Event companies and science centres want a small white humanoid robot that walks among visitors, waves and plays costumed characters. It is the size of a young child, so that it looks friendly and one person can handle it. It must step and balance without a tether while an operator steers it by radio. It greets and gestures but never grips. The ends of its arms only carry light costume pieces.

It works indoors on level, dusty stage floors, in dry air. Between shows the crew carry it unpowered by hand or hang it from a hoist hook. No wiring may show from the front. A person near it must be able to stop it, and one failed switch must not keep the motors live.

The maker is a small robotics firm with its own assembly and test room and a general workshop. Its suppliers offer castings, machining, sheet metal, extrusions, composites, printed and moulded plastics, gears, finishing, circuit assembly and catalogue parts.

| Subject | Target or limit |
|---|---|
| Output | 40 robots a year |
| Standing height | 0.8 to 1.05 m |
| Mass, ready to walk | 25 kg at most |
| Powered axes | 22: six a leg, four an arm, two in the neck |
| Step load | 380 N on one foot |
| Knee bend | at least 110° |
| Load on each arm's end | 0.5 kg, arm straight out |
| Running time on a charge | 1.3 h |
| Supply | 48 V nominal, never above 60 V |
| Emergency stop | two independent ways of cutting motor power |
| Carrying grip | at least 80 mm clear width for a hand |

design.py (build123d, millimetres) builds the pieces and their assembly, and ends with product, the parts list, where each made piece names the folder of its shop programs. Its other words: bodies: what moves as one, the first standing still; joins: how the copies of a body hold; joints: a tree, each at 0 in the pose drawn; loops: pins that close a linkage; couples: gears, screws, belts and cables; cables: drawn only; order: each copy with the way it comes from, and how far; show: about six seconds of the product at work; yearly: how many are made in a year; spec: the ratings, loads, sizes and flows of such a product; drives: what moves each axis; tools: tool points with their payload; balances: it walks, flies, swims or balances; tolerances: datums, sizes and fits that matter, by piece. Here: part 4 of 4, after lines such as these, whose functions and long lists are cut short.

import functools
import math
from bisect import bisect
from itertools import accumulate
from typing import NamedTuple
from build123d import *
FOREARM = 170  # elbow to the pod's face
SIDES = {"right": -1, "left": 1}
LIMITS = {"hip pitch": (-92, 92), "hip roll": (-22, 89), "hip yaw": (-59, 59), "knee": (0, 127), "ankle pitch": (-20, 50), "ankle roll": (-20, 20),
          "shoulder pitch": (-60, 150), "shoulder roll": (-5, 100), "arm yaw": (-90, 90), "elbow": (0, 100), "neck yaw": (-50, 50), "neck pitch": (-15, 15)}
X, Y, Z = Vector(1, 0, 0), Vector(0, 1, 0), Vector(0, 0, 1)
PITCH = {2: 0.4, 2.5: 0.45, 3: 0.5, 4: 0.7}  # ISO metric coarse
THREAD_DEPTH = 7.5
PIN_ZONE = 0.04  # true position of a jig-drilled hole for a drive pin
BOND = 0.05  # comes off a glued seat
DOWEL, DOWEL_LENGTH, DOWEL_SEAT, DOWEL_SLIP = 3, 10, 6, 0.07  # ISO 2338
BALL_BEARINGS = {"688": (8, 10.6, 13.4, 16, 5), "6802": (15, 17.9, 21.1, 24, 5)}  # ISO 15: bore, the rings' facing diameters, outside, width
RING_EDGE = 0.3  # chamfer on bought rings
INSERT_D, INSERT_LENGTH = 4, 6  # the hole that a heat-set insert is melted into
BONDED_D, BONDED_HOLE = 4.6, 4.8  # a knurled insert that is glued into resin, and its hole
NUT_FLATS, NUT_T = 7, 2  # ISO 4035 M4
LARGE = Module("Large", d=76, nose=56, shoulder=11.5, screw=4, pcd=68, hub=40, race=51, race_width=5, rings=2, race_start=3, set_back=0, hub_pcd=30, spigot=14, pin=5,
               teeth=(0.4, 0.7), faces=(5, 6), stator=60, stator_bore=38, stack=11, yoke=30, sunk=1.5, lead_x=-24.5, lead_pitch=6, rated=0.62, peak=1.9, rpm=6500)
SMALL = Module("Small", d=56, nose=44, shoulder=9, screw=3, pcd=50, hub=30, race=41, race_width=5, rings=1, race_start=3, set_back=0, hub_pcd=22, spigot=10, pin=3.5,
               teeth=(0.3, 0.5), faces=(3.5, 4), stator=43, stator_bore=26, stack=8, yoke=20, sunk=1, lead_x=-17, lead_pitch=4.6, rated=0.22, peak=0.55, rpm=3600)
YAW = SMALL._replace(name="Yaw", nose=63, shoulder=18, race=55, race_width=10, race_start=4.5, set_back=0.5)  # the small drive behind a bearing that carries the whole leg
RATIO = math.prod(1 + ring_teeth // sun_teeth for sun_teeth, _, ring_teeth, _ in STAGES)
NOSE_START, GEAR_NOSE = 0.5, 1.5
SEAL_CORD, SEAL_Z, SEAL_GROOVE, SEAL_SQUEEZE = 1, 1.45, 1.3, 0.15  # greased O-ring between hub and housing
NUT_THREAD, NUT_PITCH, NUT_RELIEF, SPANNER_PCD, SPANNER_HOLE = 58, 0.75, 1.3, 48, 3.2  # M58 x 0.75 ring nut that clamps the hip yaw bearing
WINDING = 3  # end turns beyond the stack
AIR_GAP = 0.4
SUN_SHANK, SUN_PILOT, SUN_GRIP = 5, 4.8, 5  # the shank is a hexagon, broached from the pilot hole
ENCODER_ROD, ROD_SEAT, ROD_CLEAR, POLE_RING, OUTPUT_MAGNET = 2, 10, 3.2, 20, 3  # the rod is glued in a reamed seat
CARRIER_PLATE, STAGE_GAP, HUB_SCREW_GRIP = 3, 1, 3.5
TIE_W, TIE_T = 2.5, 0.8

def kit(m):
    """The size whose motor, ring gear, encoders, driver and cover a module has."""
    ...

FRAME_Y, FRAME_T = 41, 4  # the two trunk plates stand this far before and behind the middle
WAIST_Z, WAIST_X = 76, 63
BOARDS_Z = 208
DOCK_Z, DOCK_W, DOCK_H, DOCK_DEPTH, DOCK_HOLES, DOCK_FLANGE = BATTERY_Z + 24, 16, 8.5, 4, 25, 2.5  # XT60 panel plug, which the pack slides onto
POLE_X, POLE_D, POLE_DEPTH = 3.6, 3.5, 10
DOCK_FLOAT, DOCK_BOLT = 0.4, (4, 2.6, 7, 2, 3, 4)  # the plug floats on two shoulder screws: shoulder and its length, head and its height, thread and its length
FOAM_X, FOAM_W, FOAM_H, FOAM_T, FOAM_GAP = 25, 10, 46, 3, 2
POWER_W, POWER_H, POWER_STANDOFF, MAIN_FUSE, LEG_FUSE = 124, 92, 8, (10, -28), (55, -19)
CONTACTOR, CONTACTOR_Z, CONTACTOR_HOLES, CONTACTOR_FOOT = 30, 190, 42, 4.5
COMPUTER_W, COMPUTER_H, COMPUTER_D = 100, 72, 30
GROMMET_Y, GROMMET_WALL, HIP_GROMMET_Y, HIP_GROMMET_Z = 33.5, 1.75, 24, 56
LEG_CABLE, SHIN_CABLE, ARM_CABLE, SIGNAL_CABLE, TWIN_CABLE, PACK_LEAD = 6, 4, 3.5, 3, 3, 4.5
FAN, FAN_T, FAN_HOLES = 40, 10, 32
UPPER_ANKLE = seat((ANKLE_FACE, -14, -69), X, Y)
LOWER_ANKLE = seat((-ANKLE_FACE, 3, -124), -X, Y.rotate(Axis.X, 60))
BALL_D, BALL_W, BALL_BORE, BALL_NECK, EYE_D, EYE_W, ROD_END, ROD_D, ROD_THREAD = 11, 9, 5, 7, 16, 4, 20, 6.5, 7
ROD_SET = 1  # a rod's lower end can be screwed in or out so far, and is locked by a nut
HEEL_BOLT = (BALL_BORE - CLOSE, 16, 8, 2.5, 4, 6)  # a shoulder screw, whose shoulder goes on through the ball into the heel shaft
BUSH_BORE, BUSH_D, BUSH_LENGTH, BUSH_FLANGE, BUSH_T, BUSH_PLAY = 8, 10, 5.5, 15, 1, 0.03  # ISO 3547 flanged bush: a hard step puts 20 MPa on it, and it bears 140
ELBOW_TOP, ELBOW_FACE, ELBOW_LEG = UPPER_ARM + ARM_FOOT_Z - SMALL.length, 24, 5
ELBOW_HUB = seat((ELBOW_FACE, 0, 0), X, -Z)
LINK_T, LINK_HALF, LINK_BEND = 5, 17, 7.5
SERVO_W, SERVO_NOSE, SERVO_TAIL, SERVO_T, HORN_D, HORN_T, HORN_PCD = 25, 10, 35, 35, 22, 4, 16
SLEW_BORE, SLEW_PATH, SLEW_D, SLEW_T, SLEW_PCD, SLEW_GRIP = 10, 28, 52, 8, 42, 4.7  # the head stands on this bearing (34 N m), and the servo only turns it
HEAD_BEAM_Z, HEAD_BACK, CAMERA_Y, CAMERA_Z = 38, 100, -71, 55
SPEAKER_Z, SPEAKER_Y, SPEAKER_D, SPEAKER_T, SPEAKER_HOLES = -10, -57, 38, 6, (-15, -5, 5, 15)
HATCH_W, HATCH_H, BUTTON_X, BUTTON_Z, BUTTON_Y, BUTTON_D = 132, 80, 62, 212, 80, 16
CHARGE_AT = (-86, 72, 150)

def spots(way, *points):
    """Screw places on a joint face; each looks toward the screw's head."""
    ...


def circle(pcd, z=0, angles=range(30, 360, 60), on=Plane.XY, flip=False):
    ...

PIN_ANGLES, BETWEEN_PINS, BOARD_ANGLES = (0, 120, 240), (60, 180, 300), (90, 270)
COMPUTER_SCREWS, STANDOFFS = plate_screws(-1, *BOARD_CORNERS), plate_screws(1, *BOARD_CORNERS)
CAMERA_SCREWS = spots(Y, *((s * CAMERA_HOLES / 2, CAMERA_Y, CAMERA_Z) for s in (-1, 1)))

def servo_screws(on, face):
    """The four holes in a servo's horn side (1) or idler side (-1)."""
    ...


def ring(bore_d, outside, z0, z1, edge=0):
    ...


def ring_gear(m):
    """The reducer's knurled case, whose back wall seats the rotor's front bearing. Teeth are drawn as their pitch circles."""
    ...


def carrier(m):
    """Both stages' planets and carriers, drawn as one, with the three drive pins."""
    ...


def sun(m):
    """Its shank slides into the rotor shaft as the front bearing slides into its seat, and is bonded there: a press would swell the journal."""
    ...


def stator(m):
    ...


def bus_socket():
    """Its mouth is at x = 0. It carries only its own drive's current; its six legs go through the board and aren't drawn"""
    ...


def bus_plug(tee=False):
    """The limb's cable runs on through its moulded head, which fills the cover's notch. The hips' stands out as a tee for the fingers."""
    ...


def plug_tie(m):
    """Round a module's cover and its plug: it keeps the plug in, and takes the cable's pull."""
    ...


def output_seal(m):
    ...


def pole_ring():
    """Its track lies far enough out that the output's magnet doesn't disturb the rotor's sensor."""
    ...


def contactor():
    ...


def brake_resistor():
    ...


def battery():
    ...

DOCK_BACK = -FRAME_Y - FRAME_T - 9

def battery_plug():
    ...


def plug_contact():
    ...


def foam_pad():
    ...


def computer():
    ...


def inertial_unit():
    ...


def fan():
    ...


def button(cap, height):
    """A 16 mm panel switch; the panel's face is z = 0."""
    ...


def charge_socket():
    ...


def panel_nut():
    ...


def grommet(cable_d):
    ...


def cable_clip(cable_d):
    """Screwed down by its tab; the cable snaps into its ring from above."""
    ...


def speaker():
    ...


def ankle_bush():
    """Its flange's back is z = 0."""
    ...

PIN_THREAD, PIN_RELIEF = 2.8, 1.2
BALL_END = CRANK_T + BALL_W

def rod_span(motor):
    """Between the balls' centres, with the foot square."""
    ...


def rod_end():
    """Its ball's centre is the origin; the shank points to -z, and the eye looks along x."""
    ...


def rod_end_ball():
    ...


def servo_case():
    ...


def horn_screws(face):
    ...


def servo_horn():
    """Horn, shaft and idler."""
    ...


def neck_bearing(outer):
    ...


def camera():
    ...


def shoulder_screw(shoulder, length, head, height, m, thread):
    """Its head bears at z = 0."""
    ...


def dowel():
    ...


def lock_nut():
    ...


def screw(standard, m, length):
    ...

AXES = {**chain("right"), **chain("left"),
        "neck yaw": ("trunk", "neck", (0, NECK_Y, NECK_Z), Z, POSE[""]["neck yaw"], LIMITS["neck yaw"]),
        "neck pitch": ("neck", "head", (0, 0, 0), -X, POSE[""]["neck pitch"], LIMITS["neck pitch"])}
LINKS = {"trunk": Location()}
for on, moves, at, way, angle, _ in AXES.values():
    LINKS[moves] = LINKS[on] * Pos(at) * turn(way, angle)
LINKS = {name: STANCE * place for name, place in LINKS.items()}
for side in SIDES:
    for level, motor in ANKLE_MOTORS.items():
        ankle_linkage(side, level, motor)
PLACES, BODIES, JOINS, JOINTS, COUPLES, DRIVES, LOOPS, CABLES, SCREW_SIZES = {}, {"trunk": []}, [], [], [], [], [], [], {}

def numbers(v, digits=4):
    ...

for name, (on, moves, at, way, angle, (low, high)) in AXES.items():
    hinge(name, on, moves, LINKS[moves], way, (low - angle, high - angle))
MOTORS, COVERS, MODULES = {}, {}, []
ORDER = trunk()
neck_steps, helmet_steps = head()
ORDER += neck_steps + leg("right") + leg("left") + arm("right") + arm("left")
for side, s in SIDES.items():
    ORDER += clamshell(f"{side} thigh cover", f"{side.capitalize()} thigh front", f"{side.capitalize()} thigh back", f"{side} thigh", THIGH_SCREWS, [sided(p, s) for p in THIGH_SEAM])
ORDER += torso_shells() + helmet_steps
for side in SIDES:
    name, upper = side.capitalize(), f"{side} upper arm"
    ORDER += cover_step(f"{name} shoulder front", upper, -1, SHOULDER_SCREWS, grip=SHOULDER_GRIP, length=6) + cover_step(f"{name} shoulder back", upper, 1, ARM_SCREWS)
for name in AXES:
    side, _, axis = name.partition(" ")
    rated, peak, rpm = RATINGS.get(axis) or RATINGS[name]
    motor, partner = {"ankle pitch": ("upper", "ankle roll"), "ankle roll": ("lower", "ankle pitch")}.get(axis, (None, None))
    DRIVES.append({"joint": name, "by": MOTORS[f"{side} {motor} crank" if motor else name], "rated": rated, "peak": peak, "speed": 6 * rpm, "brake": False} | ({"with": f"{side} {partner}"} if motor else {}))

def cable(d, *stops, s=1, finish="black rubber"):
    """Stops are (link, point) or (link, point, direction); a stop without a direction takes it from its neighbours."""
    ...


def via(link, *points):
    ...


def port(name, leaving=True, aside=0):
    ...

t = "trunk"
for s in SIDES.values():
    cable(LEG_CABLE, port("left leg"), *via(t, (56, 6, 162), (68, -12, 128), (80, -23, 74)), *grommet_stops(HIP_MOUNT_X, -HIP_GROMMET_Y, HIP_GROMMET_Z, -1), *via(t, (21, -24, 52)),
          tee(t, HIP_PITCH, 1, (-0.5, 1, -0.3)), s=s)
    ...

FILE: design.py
for x, finish in ((POLE_X, "red rubber"), (-POLE_X, "black rubber")):
    cable(PACK_LEAD, (t, (x, DOCK_BACK - 2, DOCK_Z), -Y), *via(t, (x + 5, -78, 127), (x + 14, -56, 154), (x + 18, -10, 158)), port("battery", False, x), finish=finish)
    cable(PACK_LEAD, (t, (x, -FRAME_Y - FRAME_T - 20, CONTACTOR_Z - CONTACTOR / 2), -Z), *via(t, (x, -48, 154), (x, -5, 163)), port("contactor", False, x), finish="red rubber")
cable(TWIN_CABLE, (t, (-11, -FRAME_Y - FRAME_T - 12, CONTACTOR_Z - CONTACTOR / 2), -Z), *via(t, (-15, -44, 157), (-21, -5, 162)), port("coil", False))
cable(4, port("computer"), *via(t, (15, 11, 250), (13, -19, 261)), (t, (12, -32, BOARDS_Z + COMPUTER_H / 2), -Z))
cable(SIGNAL_CABLE, port("neck"), *via(t, (-25, 18, 252), (-30, 16, 274), (-25, 19, 290)), (t, (-SERVO_W / 2, 20, 294), X))
cable(SIGNAL_CABLE, (t, (SERVO_W / 2, 20, 294), X), *via(t, (28, 22, 302)), *via("neck", (30, 36, -18)), *via("head", (10, 34, 14)), ("head", (0, SERVO_W / 2, 26), -Y))
cable(3.5, ("head", (38, CAMERA_Y, CAMERA_Z), Y), *via("head", (38, -30, 44), (35, 0, 5)), *via("neck", (35, -2, -36)), *via(t, (31, -16, 272)), (t, (30, -32, BOARDS_Z + COMPUTER_H / 2), -Z))
cable(SIGNAL_CABLE, (t, (COMPUTER_W / 2, -32, 186), X), *via(t, (66, -25, 171), (52, -4, 120), (43, -6, 76), (30, -24, 66), (12, -37, 46), (3, -46, 20)), (t, (0, SPEAKER_Y + 5, 2), -Z))
cable(TWIN_CABLE, (t, (FAN / 2, 50, BOARDS_Z + 10), X), *via(t, (48, 50, 224), (66, 54, 238), (78, 42, 251), (66, 14, 254), (42, 16, 249)), port("fan", False))
cable(TWIN_CABLE, (t, (CHARGE_AT[0], CHARGE_AT[1] - 18, CHARGE_AT[2]), -Y), *via(t, (-80, 20, 170), (-58, 6, 216)), port("charge", False))
cable(SIGNAL_CABLE, (t, (COMPUTER_W / 2, -32, 186), X), *via(t, (66, -25, 171), (52, -4, 120), (42, -2, 76), (27, 0, 66)), (t, (11, 0, WAIST_Z - 8), -X), s=-1)
for m, link, place in MODULES:  # the large stator's three leads, or the small one's in one sleeve, with the thermistor's pair
    for d, y in [(2.2, k * m.lead_pitch) for k in (-1, 0, 1)] if m is LARGE else [(3, 0)]:
        ends = [(LINKS[link] * place * Pos(p)).position for p in ((m.lead_x + 1, y, -m.stack_end - WINDING), (m.lead_x, y, -m.board))]
        CABLES.append({"d": d, "finish": "red rubber", "through": [[link, numbers(p, 2), numbers((ends[1] - ends[0]).normalized(), 3)] for p in ends]})

# ================================================================ pieces
WHITE, BLACK, ANODISED, BRIGHT = "#f1f0ea paint", "#26272a paint", "#24262b anodised", "aluminium"
MADE = {}
for material, finish, names in (
        ("resin", WHITE, "Helmet front, Helmet back, Chest shell, Back shell, Battery hatch"),
        ("PC", "#0d0d14 plastic", "Visor"),
        ("PA12", WHITE, "Collar, Pelvis front, Pelvis back, Shin front, Shin back, Shoe, Left shoulder front, Left shoulder back, Right shoulder front, Right shoulder back, Sleeve front, Sleeve back, Pod shell"),
        ("PA12", BLACK, "Left thigh front, Left thigh back, Right thigh front, Right thigh back"),
        ("PA12", "grey plastic", "Head frame"),
        ("acetal (POM)", "#1c1a18 plastic", "Pod face"),
        ("rubber", "black rubber", "Sole"),
        ("FR4", "green plastic", "Large driver board, Small driver board, Power board"),
        ("aluminium 7075-T6", ANODISED, "Large housing, Small housing, Yaw housing, Large cover, Small cover, Knee cover, Hip mount, Hip bracket, Thigh frame, Left inner shin plate, "
                                        "Left outer shin plate, Right inner shin plate, Right outer shin plate, Shin spacer, Foot plate, Arm frame, Elbow bracket"),
        ("aluminium 7075-T6", BRIGHT, "Large hub, Small hub, Yaw hub, Yaw bearing nut, Large rotor shaft, Small rotor shaft, Knee bracket, Shoulder bracket"),
        ("aluminium 6061-T6", ANODISED, "Large end shield, Small end shield, Crank, Ankle cross, Toe lug, Heel lug, Handle lug, Handle bar"),
        ("aluminium 6061-T6", BRIGHT, "Front plate, Back plate, Shoulder mount, Waist deck, Neck deck, Neck post"),
        ("aluminium 5052-H32", BRIGHT, "Battery tray, Battery guard, Forearm link, Neck yoke, Neck spacer"),
        ("stainless steel 303", "stainless steel", "Large encoder rod, Small encoder rod, Long rod, Short rod, Ankle pin"),
        ("alloy steel 42CrMo4", "blackened steel", "Heel shaft, Crank pin")):
    MADE |= {name: {"folder": name.lower().replace(" ", "_"), "material": material, "finish": finish} for name in names.split(", ")}


def threads(places, m, depth, male=False, pitch=None):
    return [{"male": male, "d": m, "pitch": pitch or PITCH[m], "from": numbers(p.position), "to": numbers((p * Pos(0, 0, -depth)).position)} for p in places]


for piece, motor in (("Long rod", UPPER_ANKLE), ("Short rod", LOWER_ANKLE)):
    reach = rod_span(motor) / 2 - ROD_END + ROD_THREAD
    MADE[piece]["threads"] = threads(spots(Z, (0, 0, reach)), 4, ROD_THREAD - 1.5, male=True) + threads(spots(-Z, (0, 0, -reach)), 4, ROD_THREAD + NUT_T + ROD_SET, male=True)
MADE["Crank pin"]["threads"] = threads([Pos(0, 0, BALL_END + PIN_THREAD)], 4, PIN_THREAD, male=True)
for piece, male in (("Yaw bearing nut", True), ("Yaw housing", False)):
    MADE[piece]["threads"] = threads([Pos(0, 0, -NOSE_START)], NUT_THREAD, YAW.race_start - NOSE_START, male, NUT_PITCH)


# The forearm link's pilot and pin holes are jig-drilled after bending, from the face that lies on the hub
LINK_SEATS = [numbers((p * Pos(0, 0, LINK_T / 2)).position) for p in (ELBOW_HUB.location, *circle(SMALL.hub_pcd, angles=PIN_ANGLES, on=ELBOW_HUB))]
TOLERANCES = {"Forearm link": {"datums": [[ELBOW_FACE, 0, -LINK_HALF], LINK_SEATS[0]], "features": [{"at": at, "position": PIN_ZONE} for at in LINK_SEATS]}}


def bought(name, finish, material, grams, **more):
    return {"bought": name, "finish": finish, "material": material, "grams": grams, **more}


GROMMETS, CLIPS = {"Leg grommet": LEG_CABLE, "Arm grommet": ARM_CABLE}, {"Thigh clip": LEG_CABLE, "Shin clip": SHIN_CABLE}
BOUGHT = {
    **{piece: {"bought": f"{standard} M{m}x{length}"} for piece, (standard, m, length) in SCREW_SIZES.items()},
    **{f"Bearing {size} {part}": {"bought": f"BEARING {size}"} for size in BALL_BEARINGS for part in ("inner", "outer")},
    "Pod screw": {"bought": "ISO7380 M3x10", "finish": "stainless steel"},
    "Dowel": {"bought": f"ISO2338 {DOWEL}x{DOWEL_LENGTH}"},
    **{piece: bought(f"shoulder screw {shoulder:.0f} x {length:g}, M{m}, 12.9", "blackened steel", "steel", grams, threads=threads([Pos(0, 0, -length)], m, thread, male=True))
       for piece, (shoulder, length, _, _, m, thread), grams in (("Plug screw", DOCK_BOLT, 1), ("Heel screw", HEEL_BOLT, 4))},
    "Lock nut": {"bought": "ISO4035 M4"},
    "Insert": {"bought": f"INSERT M3x{INSERT_LENGTH}"},
    "Bonded insert": bought(f"knurled insert M3 x {INSERT_LENGTH}, {BONDED_D} mm, for bonding", "brass", "brass", 0.5, threads=threads([Location()], 3, INSERT_LENGTH)),
    "Standoff": {"bought": f"STANDOFF M3x{FRAME_T + POWER_STANDOFF}"},
    "Rotor encoder magnet": bought(f"encoder pole ring {POLE_RING} x 8, multipole, on a steel hub", "nickel", "steel", 2.5),
    "Output encoder magnet": bought(f"ring magnet 4 x 2 x {OUTPUT_MAGNET}, diametral, N45SH", "nickel", "steel", 0.2),
    "Bus socket": bought("XT30 (2+2) right-angle board socket, power and CAN, 15 A, 30 A peak", "black plastic", "PA6", 2),
    "Bus plug": bought("XT30 (2+2) cable plug, overmoulded, 15 A, 30 A peak", "black plastic", "PA6", 2.5),
    "Tee plug": bought("XT30 (2+2) cable plug, overmoulded as a tee, 15 A, 30 A peak", "black plastic", "PA6", 4),
    "Ankle bush": bought(f"flanged bush ISO 3547, {BUSH_BORE} x {BUSH_D} x {BUSH_LENGTH}, steel-backed PTFE", "steel", "steel", 2),
    "Rod end": bought(f"rod end M4 female, {BALL_BORE} mm bore, 29 degrees, 4 kN", "stainless steel", "steel", 6, threads=threads(spots(-Z, (0, 0, -ROD_END)), 4, ROD_THREAD + 1.5)),
    "Rod end ball": bought(f"rod end M4 female, {BALL_BORE} mm bore, 29 degrees, 4 kN", "chrome", "steel", 4),
    **{f"Neck bearing {part}": bought(f"crossed roller bearing {SLEW_BORE} x {SLEW_D} x {SLEW_T} with mounting holes", "steel", "steel", grams) for part, grams in (("outer", 88), ("inner", 32))},
    "Servo case": bought("bus servo 12 V 3 N m, 345:1", "black plastic", "PA6-GF30", 48, threads=threads(servo_screws(Plane.XY, 1) + servo_screws(Plane.XY, -1), 2, 6)),
    "Servo horn": bought("bus servo 12 V 3 N m, 345:1", BRIGHT, "aluminium", 9, threads=threads(horn_screws(1) + horn_screws(-1), 3, HORN_T)),
    "Camera": bought("stereo depth camera, USB 5 V 2 W", "dark grey paint", "aluminium", 72, threads=threads(CAMERA_SCREWS, 3, 6)),
    "Battery": bought("lithium-ion battery pack 48 V 5 Ah 13S, 40 A, with protection circuit and thermistor", "dark grey plastic", "PC-ABS V0", 1250),
    "Computer": bought("embedded computer 12 V 20 W with heat sink, radio, audio amplifier and four CAN ports, each with its 120 ohm terminator", ANODISED, "aluminium", 260, threads=threads(COMPUTER_SCREWS, 3, THREAD_DEPTH)),
    "Inertial unit": bought("nine-axis inertial sensor 5 V", "red paint", "aluminium", 15),
    "Fan": bought("fan 40 x 40 x 10, 12 V 1 W", "black plastic", "PBT-GF30", 14),
    "Speaker": bought("speaker 38 mm, 4 ohm 3 W", "black plastic", "steel", 20),
    "Power button": bought("push button 16 mm, latching, 60 V 1 A", "stainless steel", "stainless steel", 14, threads=threads([Location()], BUTTON_D, 12, True, 1)),
    "Stop button": bought("emergency stop button 16 mm, two normally closed contacts, 60 V 1 A", "red plastic", "PA6", 20, threads=threads([Location()], BUTTON_D, 12, True, 1)),
    "Charge socket": bought("keyed charging socket 16 mm, two poles, 60 V 5 A", "nickel", "brass", 12, threads=threads([Location()], BUTTON_D, 12, True, 1)),
    "Contactor": bought("DC contactor 60 V 60 A, coil 12 V 2 W, with flange", "black plastic", "PBT-GF30", 60),
    "Brake resistor": bought("wirewound resistor 3.3 ohm 50 W, aluminium-housed", "gold anodised", "aluminium", 30),
    "Battery plug": bought("XT60 panel plug, 60 A", "yellow plastic", "PA6", 4),
    "Plug contact": bought("XT60 panel plug, 60 A", "brass", "brass", 2),
    "Foam pad": bought(f"self-adhesive foam strip {FOAM_W} x {FOAM_T}", "black rubber", "foam", 0.2),
    **{piece: bought(f"split strain-relief grommet, {d + 2 * GROMMET_WALL:g} mm hole, {d:g} mm cable", "black rubber", "rubber EPDM", 0.4) for piece, d in GROMMETS.items()},
    **{piece: bought(f"screw-down clip for a {d} mm cable", "black plastic", "PA6", 0.3) for piece, d in CLIPS.items()},
    "Panel nut": bought("panel nut M16 x 1", "nickel", "brass", 2, threads=threads([Pos(0, 0, 3)], BUTTON_D, 3, pitch=1))}
for m, race, gear, planets, pinion, coils, magnets, rating in ((LARGE, 14, 140, 165, 1.6, 150, 32, "20 N m, 60 peak"), (SMALL, 11, 50, 62, 1, 62, 12, "7 N m, 17 peak"), (YAW, 59, 50, 66, 1, 62, 12, "7 N m, 17 peak")):  # grams
    n, rollers = kit(m).name, f"crossed roller bearing {m.hub} x {m.race} x {m.race_width}"
    reducer = f"planetary reducer {RATIO}:1, 9:1 and 4:1, case-hardened, {rating}, knurled {m.gear_d} mm ring, {SUN_SHANK} mm hexagon input"
    motor = f"frameless motor {m.stator} mm, 48 V, {m.rated} N m, {m.rpm} rpm, with thermistor"
    BOUGHT |= {f"{m.name} roller bearing outer": bought(rollers, "steel", "steel", race + 2), f"{m.name} roller bearing inner": bought(rollers, "steel", "steel", race),
               f"{n} ring gear": bought(reducer, "blackened steel", "steel", gear), f"{n} sun": bought(reducer, "steel", "steel", pinion),
               f"{m.name} planet carrier": bought(reducer, "steel", "steel", planets, threads=threads(circle(m.hub_pcd, -m.race_end, BETWEEN_PINS), 2.5, CARRIER_PLATE + m.set_back)),
               f"{n} stator": bought(motor, "copper", "steel", coils), f"{n} rotor": bought(motor, "nickel", "steel", magnets),
               f"{n} seal": {"bought": f"ORING {m.lip - 2 * SEAL_CORD}x{SEAL_CORD}", "material": "rubber NBR"},
               f"{n} plug tie": bought(f"cable tie {TIE_W} x {300 if m is LARGE else 200}", "black plastic", "PA6", 0.6, flexible=True)}


def shapes():
    """One solid for each piece."""
    out = {name: globals()["make_" + piece["folder"]]() for name, piece in MADE.items()}
    out |= {piece: screw(*size) for piece, size in SCREW_SIZES.items()}
    for size, (bore_d, inner, outer, outside, width) in BALL_BEARINGS.items():
        out |= {f"Bearing {size} inner": ring(bore_d, inner, 0, width, RING_EDGE), f"Bearing {size} outer": ring(inner + 0.2, outside, 0, width, RING_EDGE)}
    for m in (LARGE, SMALL, YAW):
        path, z0, z1 = (m.hub + m.race) / 2, -m.race_start - m.race_width, -m.race_start
        out |= {f"{m.name} roller bearing inner": ring(m.hub, path - 0.1, z0, z1, RING_EDGE), f"{m.name} roller bearing outer": ring(path, m.race, z0, z1, RING_EDGE), f"{m.name} planet carrier": carrier(m)}
    for m in (LARGE, SMALL):
        out |= {f"{m.name} ring gear": ring_gear(m), f"{m.name} sun": sun(m), f"{m.name} stator": stator(m), f"{m.name} seal": output_seal(m), f"{m.name} plug tie": plug_tie(m),
                f"{m.name} rotor": ring(m.yoke, m.stator_bore - 2 * AIR_GAP, -m.stack_end, -m.stack_start)}
    out |= {piece: grommet(d) for piece, d in GROMMETS.items()} | {piece: cable_clip(d) for piece, d in CLIPS.items()}
    return out | {"Insert": ring(3, INSERT_D, -INSERT_LENGTH, 0), "Bonded insert": ring(3, BONDED_D, -INSERT_LENGTH, 0), "Standoff": ring(3, 4.2, 0, FRAME_T + POWER_STANDOFF), "Dowel": dowel(),
                  "Rotor encoder magnet": pole_ring(), "Output encoder magnet": ring(ENCODER_ROD + BOND, 4, 0, OUTPUT_MAGNET), "Bus socket": bus_socket(), "Bus plug": bus_plug(), "Tee plug": bus_plug(tee=True),
                  "Ankle bush": ankle_bush(), "Rod end": rod_end(), "Rod end ball": rod_end_ball(), "Heel screw": shoulder_screw(*HEEL_BOLT), "Lock nut": lock_nut(),
                  "Servo case": servo_case(), "Servo horn": servo_horn(), "Neck bearing outer": neck_bearing(True), "Neck bearing inner": neck_bearing(False), "Camera": camera(),
                  "Battery": battery(), "Battery plug": battery_plug(), "Plug contact": plug_contact(), "Plug screw": shoulder_screw(*DOCK_BOLT), "Foam pad": foam_pad(),
                  "Contactor": contactor(), "Brake resistor": brake_resistor(), "Computer": computer(), "Inertial unit": inertial_unit(), "Fan": fan(), "Speaker": speaker(),
                  "Power button": button(12.5, 6), "Stop button": button(24, 12), "Charge socket": charge_socket(), "Panel nut": panel_nut()}


def stance(angles):
    return {joint: angle - AXES[joint][4] for joint, angle in angles.items()}


def stride(stands, lifts, look):
    legs = {stands: (3, 4, 7, 21, 19, 4), lifts: (45, 10, 15, 88, 22, 4)}
    arms = {stands: (35, 14, 0, 80), lifts: (-25, 14, 0, 45)}
    return stance({f"{side} {axis}": angle for side in SIDES for axis, angle in zip(LIMITS, legs[side] + arms[side])} | {"neck yaw": look})


def wave(arm_yaw):
    return stance({"left shoulder pitch": 70, "left shoulder roll": 45, "left arm yaw": arm_yaw, "left elbow": 90, "neck yaw": 25, "neck pitch": 10})


if __name__ == "__main__":
    shape = shapes()
    assembly = Compound(children=[
        *[place * shape["Helmet front"] for place in PLACES["Helmet front"]],  # Helmet front
        *[place * shape["Helmet back"] for place in PLACES["Helmet back"]],  # Helmet back
        *[place * shape["Chest shell"] for place in PLACES["Chest shell"]],  # Chest shell
        *[place * shape["Back shell"] for place in PLACES["Back shell"]],  # Back shell
        *[place * shape["Battery hatch"] for place in PLACES["Battery hatch"]],  # Battery hatch
        *[place * shape["Visor"] for place in PLACES["Visor"]],  # Visor
        *[place * shape["Collar"] for place in PLACES["Collar"]],  # Collar
        *[place * shape["Pelvis front"] for place in PLACES["Pelvis front"]],  # Pelvis front
        *[place * shape["Pelvis back"] for place in PLACES["Pelvis back"]],  # Pelvis back
        *[place * shape["Shin front"] for place in PLACES["Shin front"]],  # Shin front
        *[place * shape["Shin back"] for place in PLACES["Shin back"]],  # Shin back
        *[place * shape["Shoe"] for place in PLACES["Shoe"]],  # Shoe
        *[place * shape["Left shoulder front"] for place in PLACES["Left shoulder front"]],  # Left shoulder front
        *[place * shape["Left shoulder back"] for place in PLACES["Left shoulder back"]],  # Left shoulder back
        *[place * shape["Right shoulder front"] for place in PLACES["Right shoulder front"]],  # Right shoulder front
        *[place * shape["Right shoulder back"] for place in PLACES["Right shoulder back"]],  # Right shoulder back
        *[place * shape["Sleeve front"] for place in PLACES["Sleeve front"]],  # Sleeve front
        *[place * shape["Sleeve back"] for place in PLACES["Sleeve back"]],  # Sleeve back
        *[place * shape["Pod shell"] for place in PLACES["Pod shell"]],  # Pod shell
        *[place * shape["Left thigh front"] for place in PLACES["Left thigh front"]],  # Left thigh front
        *[place * shape["Left thigh back"] for place in PLACES["Left thigh back"]],  # Left thigh back
        *[place * shape["Right thigh front"] for place in PLACES["Right thigh front"]],  # Right thigh front
        *[place * shape["Right thigh back"] for place in PLACES["Right thigh back"]],  # Right thigh back
        *[place * shape["Head frame"] for place in PLACES["Head frame"]],  # Head frame
        *[place * shape["Pod face"] for place in PLACES["Pod face"]],  # Pod face
        *[place * shape["Sole"] for place in PLACES["Sole"]],  # Sole
        *[place * shape["Large driver board"] for place in PLACES["Large driver board"]],  # Large driver board
        *[place * shape["Small driver board"] for place in PLACES["Small driver board"]],  # Small driver board
        *[place * shape["Power board"] for place in PLACES["Power board"]],  # Power board
        *[place * shape["Large housing"] for place in PLACES["Large housing"]],  # Large housing
        *[place * shape["Small housing"] for place in PLACES["Small housing"]],  # Small housing
        *[place * shape["Yaw housing"] for place in PLACES["Yaw housing"]],  # Yaw housing
        *[place * shape["Large cover"] for place in PLACES["Large cover"]],  # Large cover
        *[place * shape["Small cover"] for place in PLACES["Small cover"]],  # Small cover
        *[place * shape["Knee cover"] for place in PLACES["Knee cover"]],  # Knee cover
        *[place * shape["Hip mount"] for place in PLACES["Hip mount"]],  # Hip mount
        *[place * shape["Hip bracket"] for place in PLACES["Hip bracket"]],  # Hip bracket
        *[place * shape["Thigh frame"] for place in PLACES["Thigh frame"]],  # Thigh frame
        *[place * shape["Left inner shin plate"] for place in PLACES["Left inner shin plate"]],  # Left inner shin plate
        *[place * shape["Left outer shin plate"] for place in PLACES["Left outer shin plate"]],  # Left outer shin plate
        *[place * shape["Right inner shin plate"] for place in PLACES["Right inner shin plate"]],  # Right inner shin plate
        *[place * shape["Right outer shin plate"] for place in PLACES["Right outer shin plate"]],  # Right outer shin plate
        *[place * shape["Shin spacer"] for place in PLACES["Shin spacer"]],  # Shin spacer
        *[place * shape["Foot plate"] for place in PLACES["Foot plate"]],  # Foot plate
        *[place * shape["Arm frame"] for place in PLACES["Arm frame"]],  # Arm frame
        *[place * shape["Elbow bracket"] for place in PLACES["Elbow bracket"]],  # Elbow bracket
        *[place * shape["Large hub"] for place in PLACES["Large hub"]],  # Large hub
        *[place * shape["Small hub"] for place in PLACES["Small hub"]],  # Small hub
        *[place * shape["Yaw hub"] for place in PLACES["Yaw hub"]],  # Yaw hub
        *[place * shape["Yaw bearing nut"] for place in PLACES["Yaw bearing nut"]],  # Yaw bearing nut
        *[place * shape["Large rotor shaft"] for place in PLACES["Large rotor shaft"]],  # Large rotor shaft
        *[place * shape["Small rotor shaft"] for place in PLACES["Small rotor shaft"]],  # Small rotor shaft
        *[place * shape["Knee bracket"] for place in PLACES["Knee bracket"]],  # Knee bracket
        *[place * shape["Shoulder bracket"] for place in PLACES["Shoulder bracket"]],  # Shoulder bracket
        *[place * shape["Large end shield"] for place in PLACES["Large end shield"]],  # Large end shield
        *[place * shape["Small end shield"] for place in PLACES["Small end shield"]],  # Small end shield
        *[place * shape["Crank"] for place in PLACES["Crank"]],  # Crank
        *[place * shape["Ankle cross"] for place in PLACES["Ankle cross"]],  # Ankle cross
        *[place * shape["Toe lug"] for place in PLACES["Toe lug"]],  # Toe lug
        *[place * shape["Heel lug"] for place in PLACES["Heel lug"]],  # Heel lug
        *[place * shape["Handle lug"] for place in PLACES["Handle lug"]],  # Handle lug
        *[place * shape["Handle bar"] for place in PLACES["Handle bar"]],  # Handle bar
        *[place * shape["Front plate"] for place in PLACES["Front plate"]],  # Front plate
        *[place * shape["Back plate"] for place in PLACES["Back plate"]],  # Back plate
        *[place * shape["Shoulder mount"] for place in PLACES["Shoulder mount"]],  # Shoulder mount
        *[place * shape["Waist deck"] for place in PLACES["Waist deck"]],  # Waist deck
        *[place * shape["Neck deck"] for place in PLACES["Neck deck"]],  # Neck deck
        *[place * shape["Neck post"] for place in PLACES["Neck post"]],  # Neck post
        *[place * shape["Battery tray"] for place in PLACES["Battery tray"]],  # Battery tray
        *[place * shape["Battery guard"] for place in PLACES["Battery guard"]],  # Battery guard
        *[place * shape["Forearm link"] for place in PLACES["Forearm link"]],  # Forearm link
        *[place * shape["Neck yoke"] for place in PLACES["Neck yoke"]],  # Neck yoke
        *[place * shape["Neck spacer"] for place in PLACES["Neck spacer"]],  # Neck spacer
        *[place * shape["Large encoder rod"] for place in PLACES["Large encoder rod"]],  # Large encoder rod
        *[place * shape["Small encoder rod"] for place in PLACES["Small encoder rod"]],  # Small encoder rod
        *[place * shape["Long rod"] for place in PLACES["Long rod"]],  # Long rod
        *[place * shape["Short rod"] for place in PLACES["Short rod"]],  # Short rod
        *[place * shape["Ankle pin"] for place in PLACES["Ankle pin"]],  # Ankle pin
        *[place * shape["Heel shaft"] for place in PLACES["Heel shaft"]],  # Heel shaft
        *[place * shape["Crank pin"] for place in PLACES["Crank pin"]],  # Crank pin
        *[place * shape["Ankle bush"] for place in PLACES["Ankle bush"]],  # Ankle bush
        *[place * shape["Arm grommet"] for place in PLACES["Arm grommet"]],  # Arm grommet
        *[place * shape["Battery"] for place in PLACES["Battery"]],  # Battery
        *[place * shape["Battery plug"] for place in PLACES["Battery plug"]],  # Battery plug
        *[place * shape["Bearing 6802 inner"] for place in PLACES["Bearing 6802 inner"]],  # Bearing 6802 inner
        *[place * shape["Bearing 6802 outer"] for place in PLACES["Bearing 6802 outer"]],  # Bearing 6802 outer
        *[place * shape["Bearing 688 inner"] for place in PLACES["Bearing 688 inner"]],  # Bearing 688 inner
        *[place * shape["Bearing 688 outer"] for place in PLACES["Bearing 688 outer"]],  # Bearing 688 outer
        *[place * shape["Bonded insert"] for place in PLACES["Bonded insert"]],  # Bonded insert
        *[place * shape["Brake resistor"] for place in PLACES["Brake resistor"]],  # Brake resistor
        *[place * shape["Bus plug"] for place in PLACES["Bus plug"]],  # Bus plug
        *[place * shape["Bus socket"] for place in PLACES["Bus socket"]],  # Bus socket
        *[place * shape["Button screw M3x10"] for place in PLACES["Button screw M3x10"]],  # Button screw M3x10
        *[place * shape["Button screw M3x12"] for place in PLACES["Button screw M3x12"]],  # Button screw M3x12
        *[place * shape["Button screw M3x16"] for place in PLACES["Button screw M3x16"]],  # Button screw M3x16
        *[place * shape["Button screw M3x20"] for place in PLACES["Button screw M3x20"]],  # Button screw M3x20
        *[place * shape["Button screw M3x22"] for place in PLACES["Button screw M3x22"]],  # Button screw M3x22
        *[place * shape["Button screw M3x6"] for place in PLACES["Button screw M3x6"]],  # Button screw M3x6
        *[place * shape["Button screw M3x8"] for place in PLACES["Button screw M3x8"]],  # Button screw M3x8
        *[place * shape["Button screw M4x10"] for place in PLACES["Button screw M4x10"]],  # Button screw M4x10
        *[place * shape["Button screw M4x12"] for place in PLACES["Button screw M4x12"]],  # Button screw M4x12
        *[place * shape["Button screw M4x16"] for place in PLACES["Button screw M4x16"]],  # Button screw M4x16
        *[place * shape["Button screw M4x22"] for place in PLACES["Button screw M4x22"]],  # Button screw M4x22
        *[place * shape["Camera"] for place in PLACES["Camera"]],  # Camera
        *[place * shape["Cap screw M2.5x6"] for place in PLACES["Cap screw M2.5x6"]],  # Cap screw M2.5x6
        *[place * shape["Cap screw M2x10"] for place in PLACES["Cap screw M2x10"]],  # Cap screw M2x10
        *[place * shape["Cap screw M2x5"] for place in PLACES["Cap screw M2x5"]],  # Cap screw M2x5
        *[place * shape["Cap screw M2x8"] for place in PLACES["Cap screw M2x8"]],  # Cap screw M2x8
        *[place * shape["Cap screw M3x14"] for place in PLACES["Cap screw M3x14"]],  # Cap screw M3x14
        *[place * shape["Charge socket"] for place in PLACES["Charge socket"]],  # Charge socket
        *[place * shape["Computer"] for place in PLACES["Computer"]],  # Computer
        *[place * shape["Contactor"] for place in PLACES["Contactor"]],  # Contactor
        *[place * shape["Dowel"] for place in PLACES["Dowel"]],  # Dowel
        *[place * shape["Fan"] for place in PLACES["Fan"]],  # Fan
        *[place * shape["Foam pad"] for place in PLACES["Foam pad"]],  # Foam pad
        *[place * shape["Heel screw"] for place in PLACES["Heel screw"]],  # Heel screw
        *[place * shape["Inertial unit"] for place in PLACES["Inertial unit"]],  # Inertial unit
        *[place * shape["Insert"] for place in PLACES["Insert"]],  # Insert
        *[place * shape["Large planet carrier"] for place in PLACES["Large planet carrier"]],  # Large planet carrier
        *[place * shape["Large plug tie"] for place in PLACES["Large plug tie"]],  # Large plug tie
        *[place * shape["Large ring gear"] for place in PLACES["Large ring gear"]],  # Large ring gear
        *[place * shape["Large roller bearing inner"] for place in PLACES["Large roller bearing inner"]],  # Large roller bearing inner
        *[place * shape["Large roller bearing outer"] for place in PLACES["Large roller bearing outer"]],  # Large roller bearing outer
        *[place * shape["Large rotor"] for place in PLACES["Large rotor"]],  # Large rotor
        *[place * shape["Large seal"] for place in PLACES["Large seal"]],  # Large seal
        *[place * shape["Large stator"] for place in PLACES["Large stator"]],  # Large stator
        *[place * shape["Large sun"] for place in PLACES["Large sun"]],  # Large sun
        *[place * shape["Leg grommet"] for place in PLACES["Leg grommet"]],  # Leg grommet
        *[place * shape["Lock nut"] for place in PLACES["Lock nut"]],  # Lock nut
        *[place * shape["Neck bearing inner"] for place in PLACES["Neck bearing inner"]],  # Neck bearing inner
        *[place * shape["Neck bearing outer"] for place in PLACES["Neck bearing outer"]],  # Neck bearing outer
        *[place * shape["Output encoder magnet"] for place in PLACES["Output encoder magnet"]],  # Output encoder magnet
        *[place * shape["Panel nut"] for place in PLACES["Panel nut"]],  # Panel nut
        *[place * shape["Plug contact"] for place in PLACES["Plug contact"]],  # Plug contact
        *[place * shape["Plug screw"] for place in PLACES["Plug screw"]],  # Plug screw
        *[place * shape["Pod screw"] for place in PLACES["Pod screw"]],  # Pod screw
        *[place * shape["Power button"] for place in PLACES["Power button"]],  # Power button
        *[place * shape["Rod end"] for place in PLACES["Rod end"]],  # Rod end
        *[place * shape["Rod end ball"] for place in PLACES["Rod end ball"]],  # Rod end ball
        *[place * shape["Rotor encoder magnet"] for place in PLACES["Rotor encoder magnet"]],  # Rotor encoder magnet
        *[place * shape["Servo case"] for place in PLACES["Servo case"]],  # Servo case
        *[place * shape["Servo horn"] for place in PLACES["Servo horn"]],  # Servo horn
        *[place * shape["Shin clip"] for place in PLACES["Shin clip"]],  # Shin clip
        *[place * shape["Small planet carrier"] for place in PLACES["Small planet carrier"]],  # Small planet carrier
        *[place * shape["Small plug tie"] for place in PLACES["Small plug tie"]],  # Small plug tie
        *[place * shape["Small ring gear"] for place in PLACES["Small ring gear"]],  # Small ring gear
        *[place * shape["Small roller bearing inner"] for place in PLACES["Small roller bearing inner"]],  # Small roller bearing inner
        *[place * shape["Small roller bearing outer"] for place in PLACES["Small roller bearing outer"]],  # Small roller bearing outer
        *[place * shape["Small rotor"] for place in PLACES["Small rotor"]],  # Small rotor
        *[place * shape["Small seal"] for place in PLACES["Small seal"]],  # Small seal
        *[place * shape["Small stator"] for place in PLACES["Small stator"]],  # Small stator
        *[place * shape["Small sun"] for place in PLACES["Small sun"]],  # Small sun
        *[place * shape["Speaker"] for place in PLACES["Speaker"]],  # Speaker
        *[place * shape["Standoff"] for place in PLACES["Standoff"]],  # Standoff
        *[place * shape["Stop button"] for place in PLACES["Stop button"]],  # Stop button
        *[place * shape["Tee plug"] for place in PLACES["Tee plug"]],  # Tee plug
        *[place * shape["Thigh clip"] for place in PLACES["Thigh clip"]],  # Thigh clip
        *[place * shape["Yaw planet carrier"] for place in PLACES["Yaw planet carrier"]],  # Yaw planet carrier
        *[place * shape["Yaw roller bearing inner"] for place in PLACES["Yaw roller bearing inner"]],  # Yaw roller bearing inner
        *[place * shape["Yaw roller bearing outer"] for place in PLACES["Yaw roller bearing outer"]],  # Yaw roller bearing outer
    ])

product = {
    "name": "Child-sized humanoid robot",
    "yearly": 40,
    "pieces": MADE | BOUGHT,
    "bodies": BODIES,
    "joins": JOINS,
    "tolerances": TOLERANCES,
    "joints": JOINTS,
    "loops": LOOPS,
    "couples": COUPLES,
    "drives": DRIVES,
    "tools": [{"on": f"Pod face-{k}", "at": numbers((LINKS[f"{side} forearm"] * Pos(0, 0, -FOREARM)).position), "payload_kg": 0.5} for k, side in enumerate(SIDES, 1)],
    "balances": True,
    "cables": CABLES,
    "order": ORDER,
    "show": [{"move": move, "seconds": seconds} for move, seconds in (
        (stride("left", "right", -25), 1), (stride("right", "left", 25), 1), (stride("left", "right", -25), 1), (stride("right", "left", 0), 1),
        (wave(35), 0.9), (wave(-25), 0.5), (wave(35), 0.5), ({joint: 0 for joint in AXES}, 1))],
    "spec": {"grams": 19500, "volts": 48, "run_hours": 1.3,
             "loads": [{"on": "Sole-1", "newtons": 380, "way": [0, 0, 1]}]},  # a step: twice its weight on one foot
}
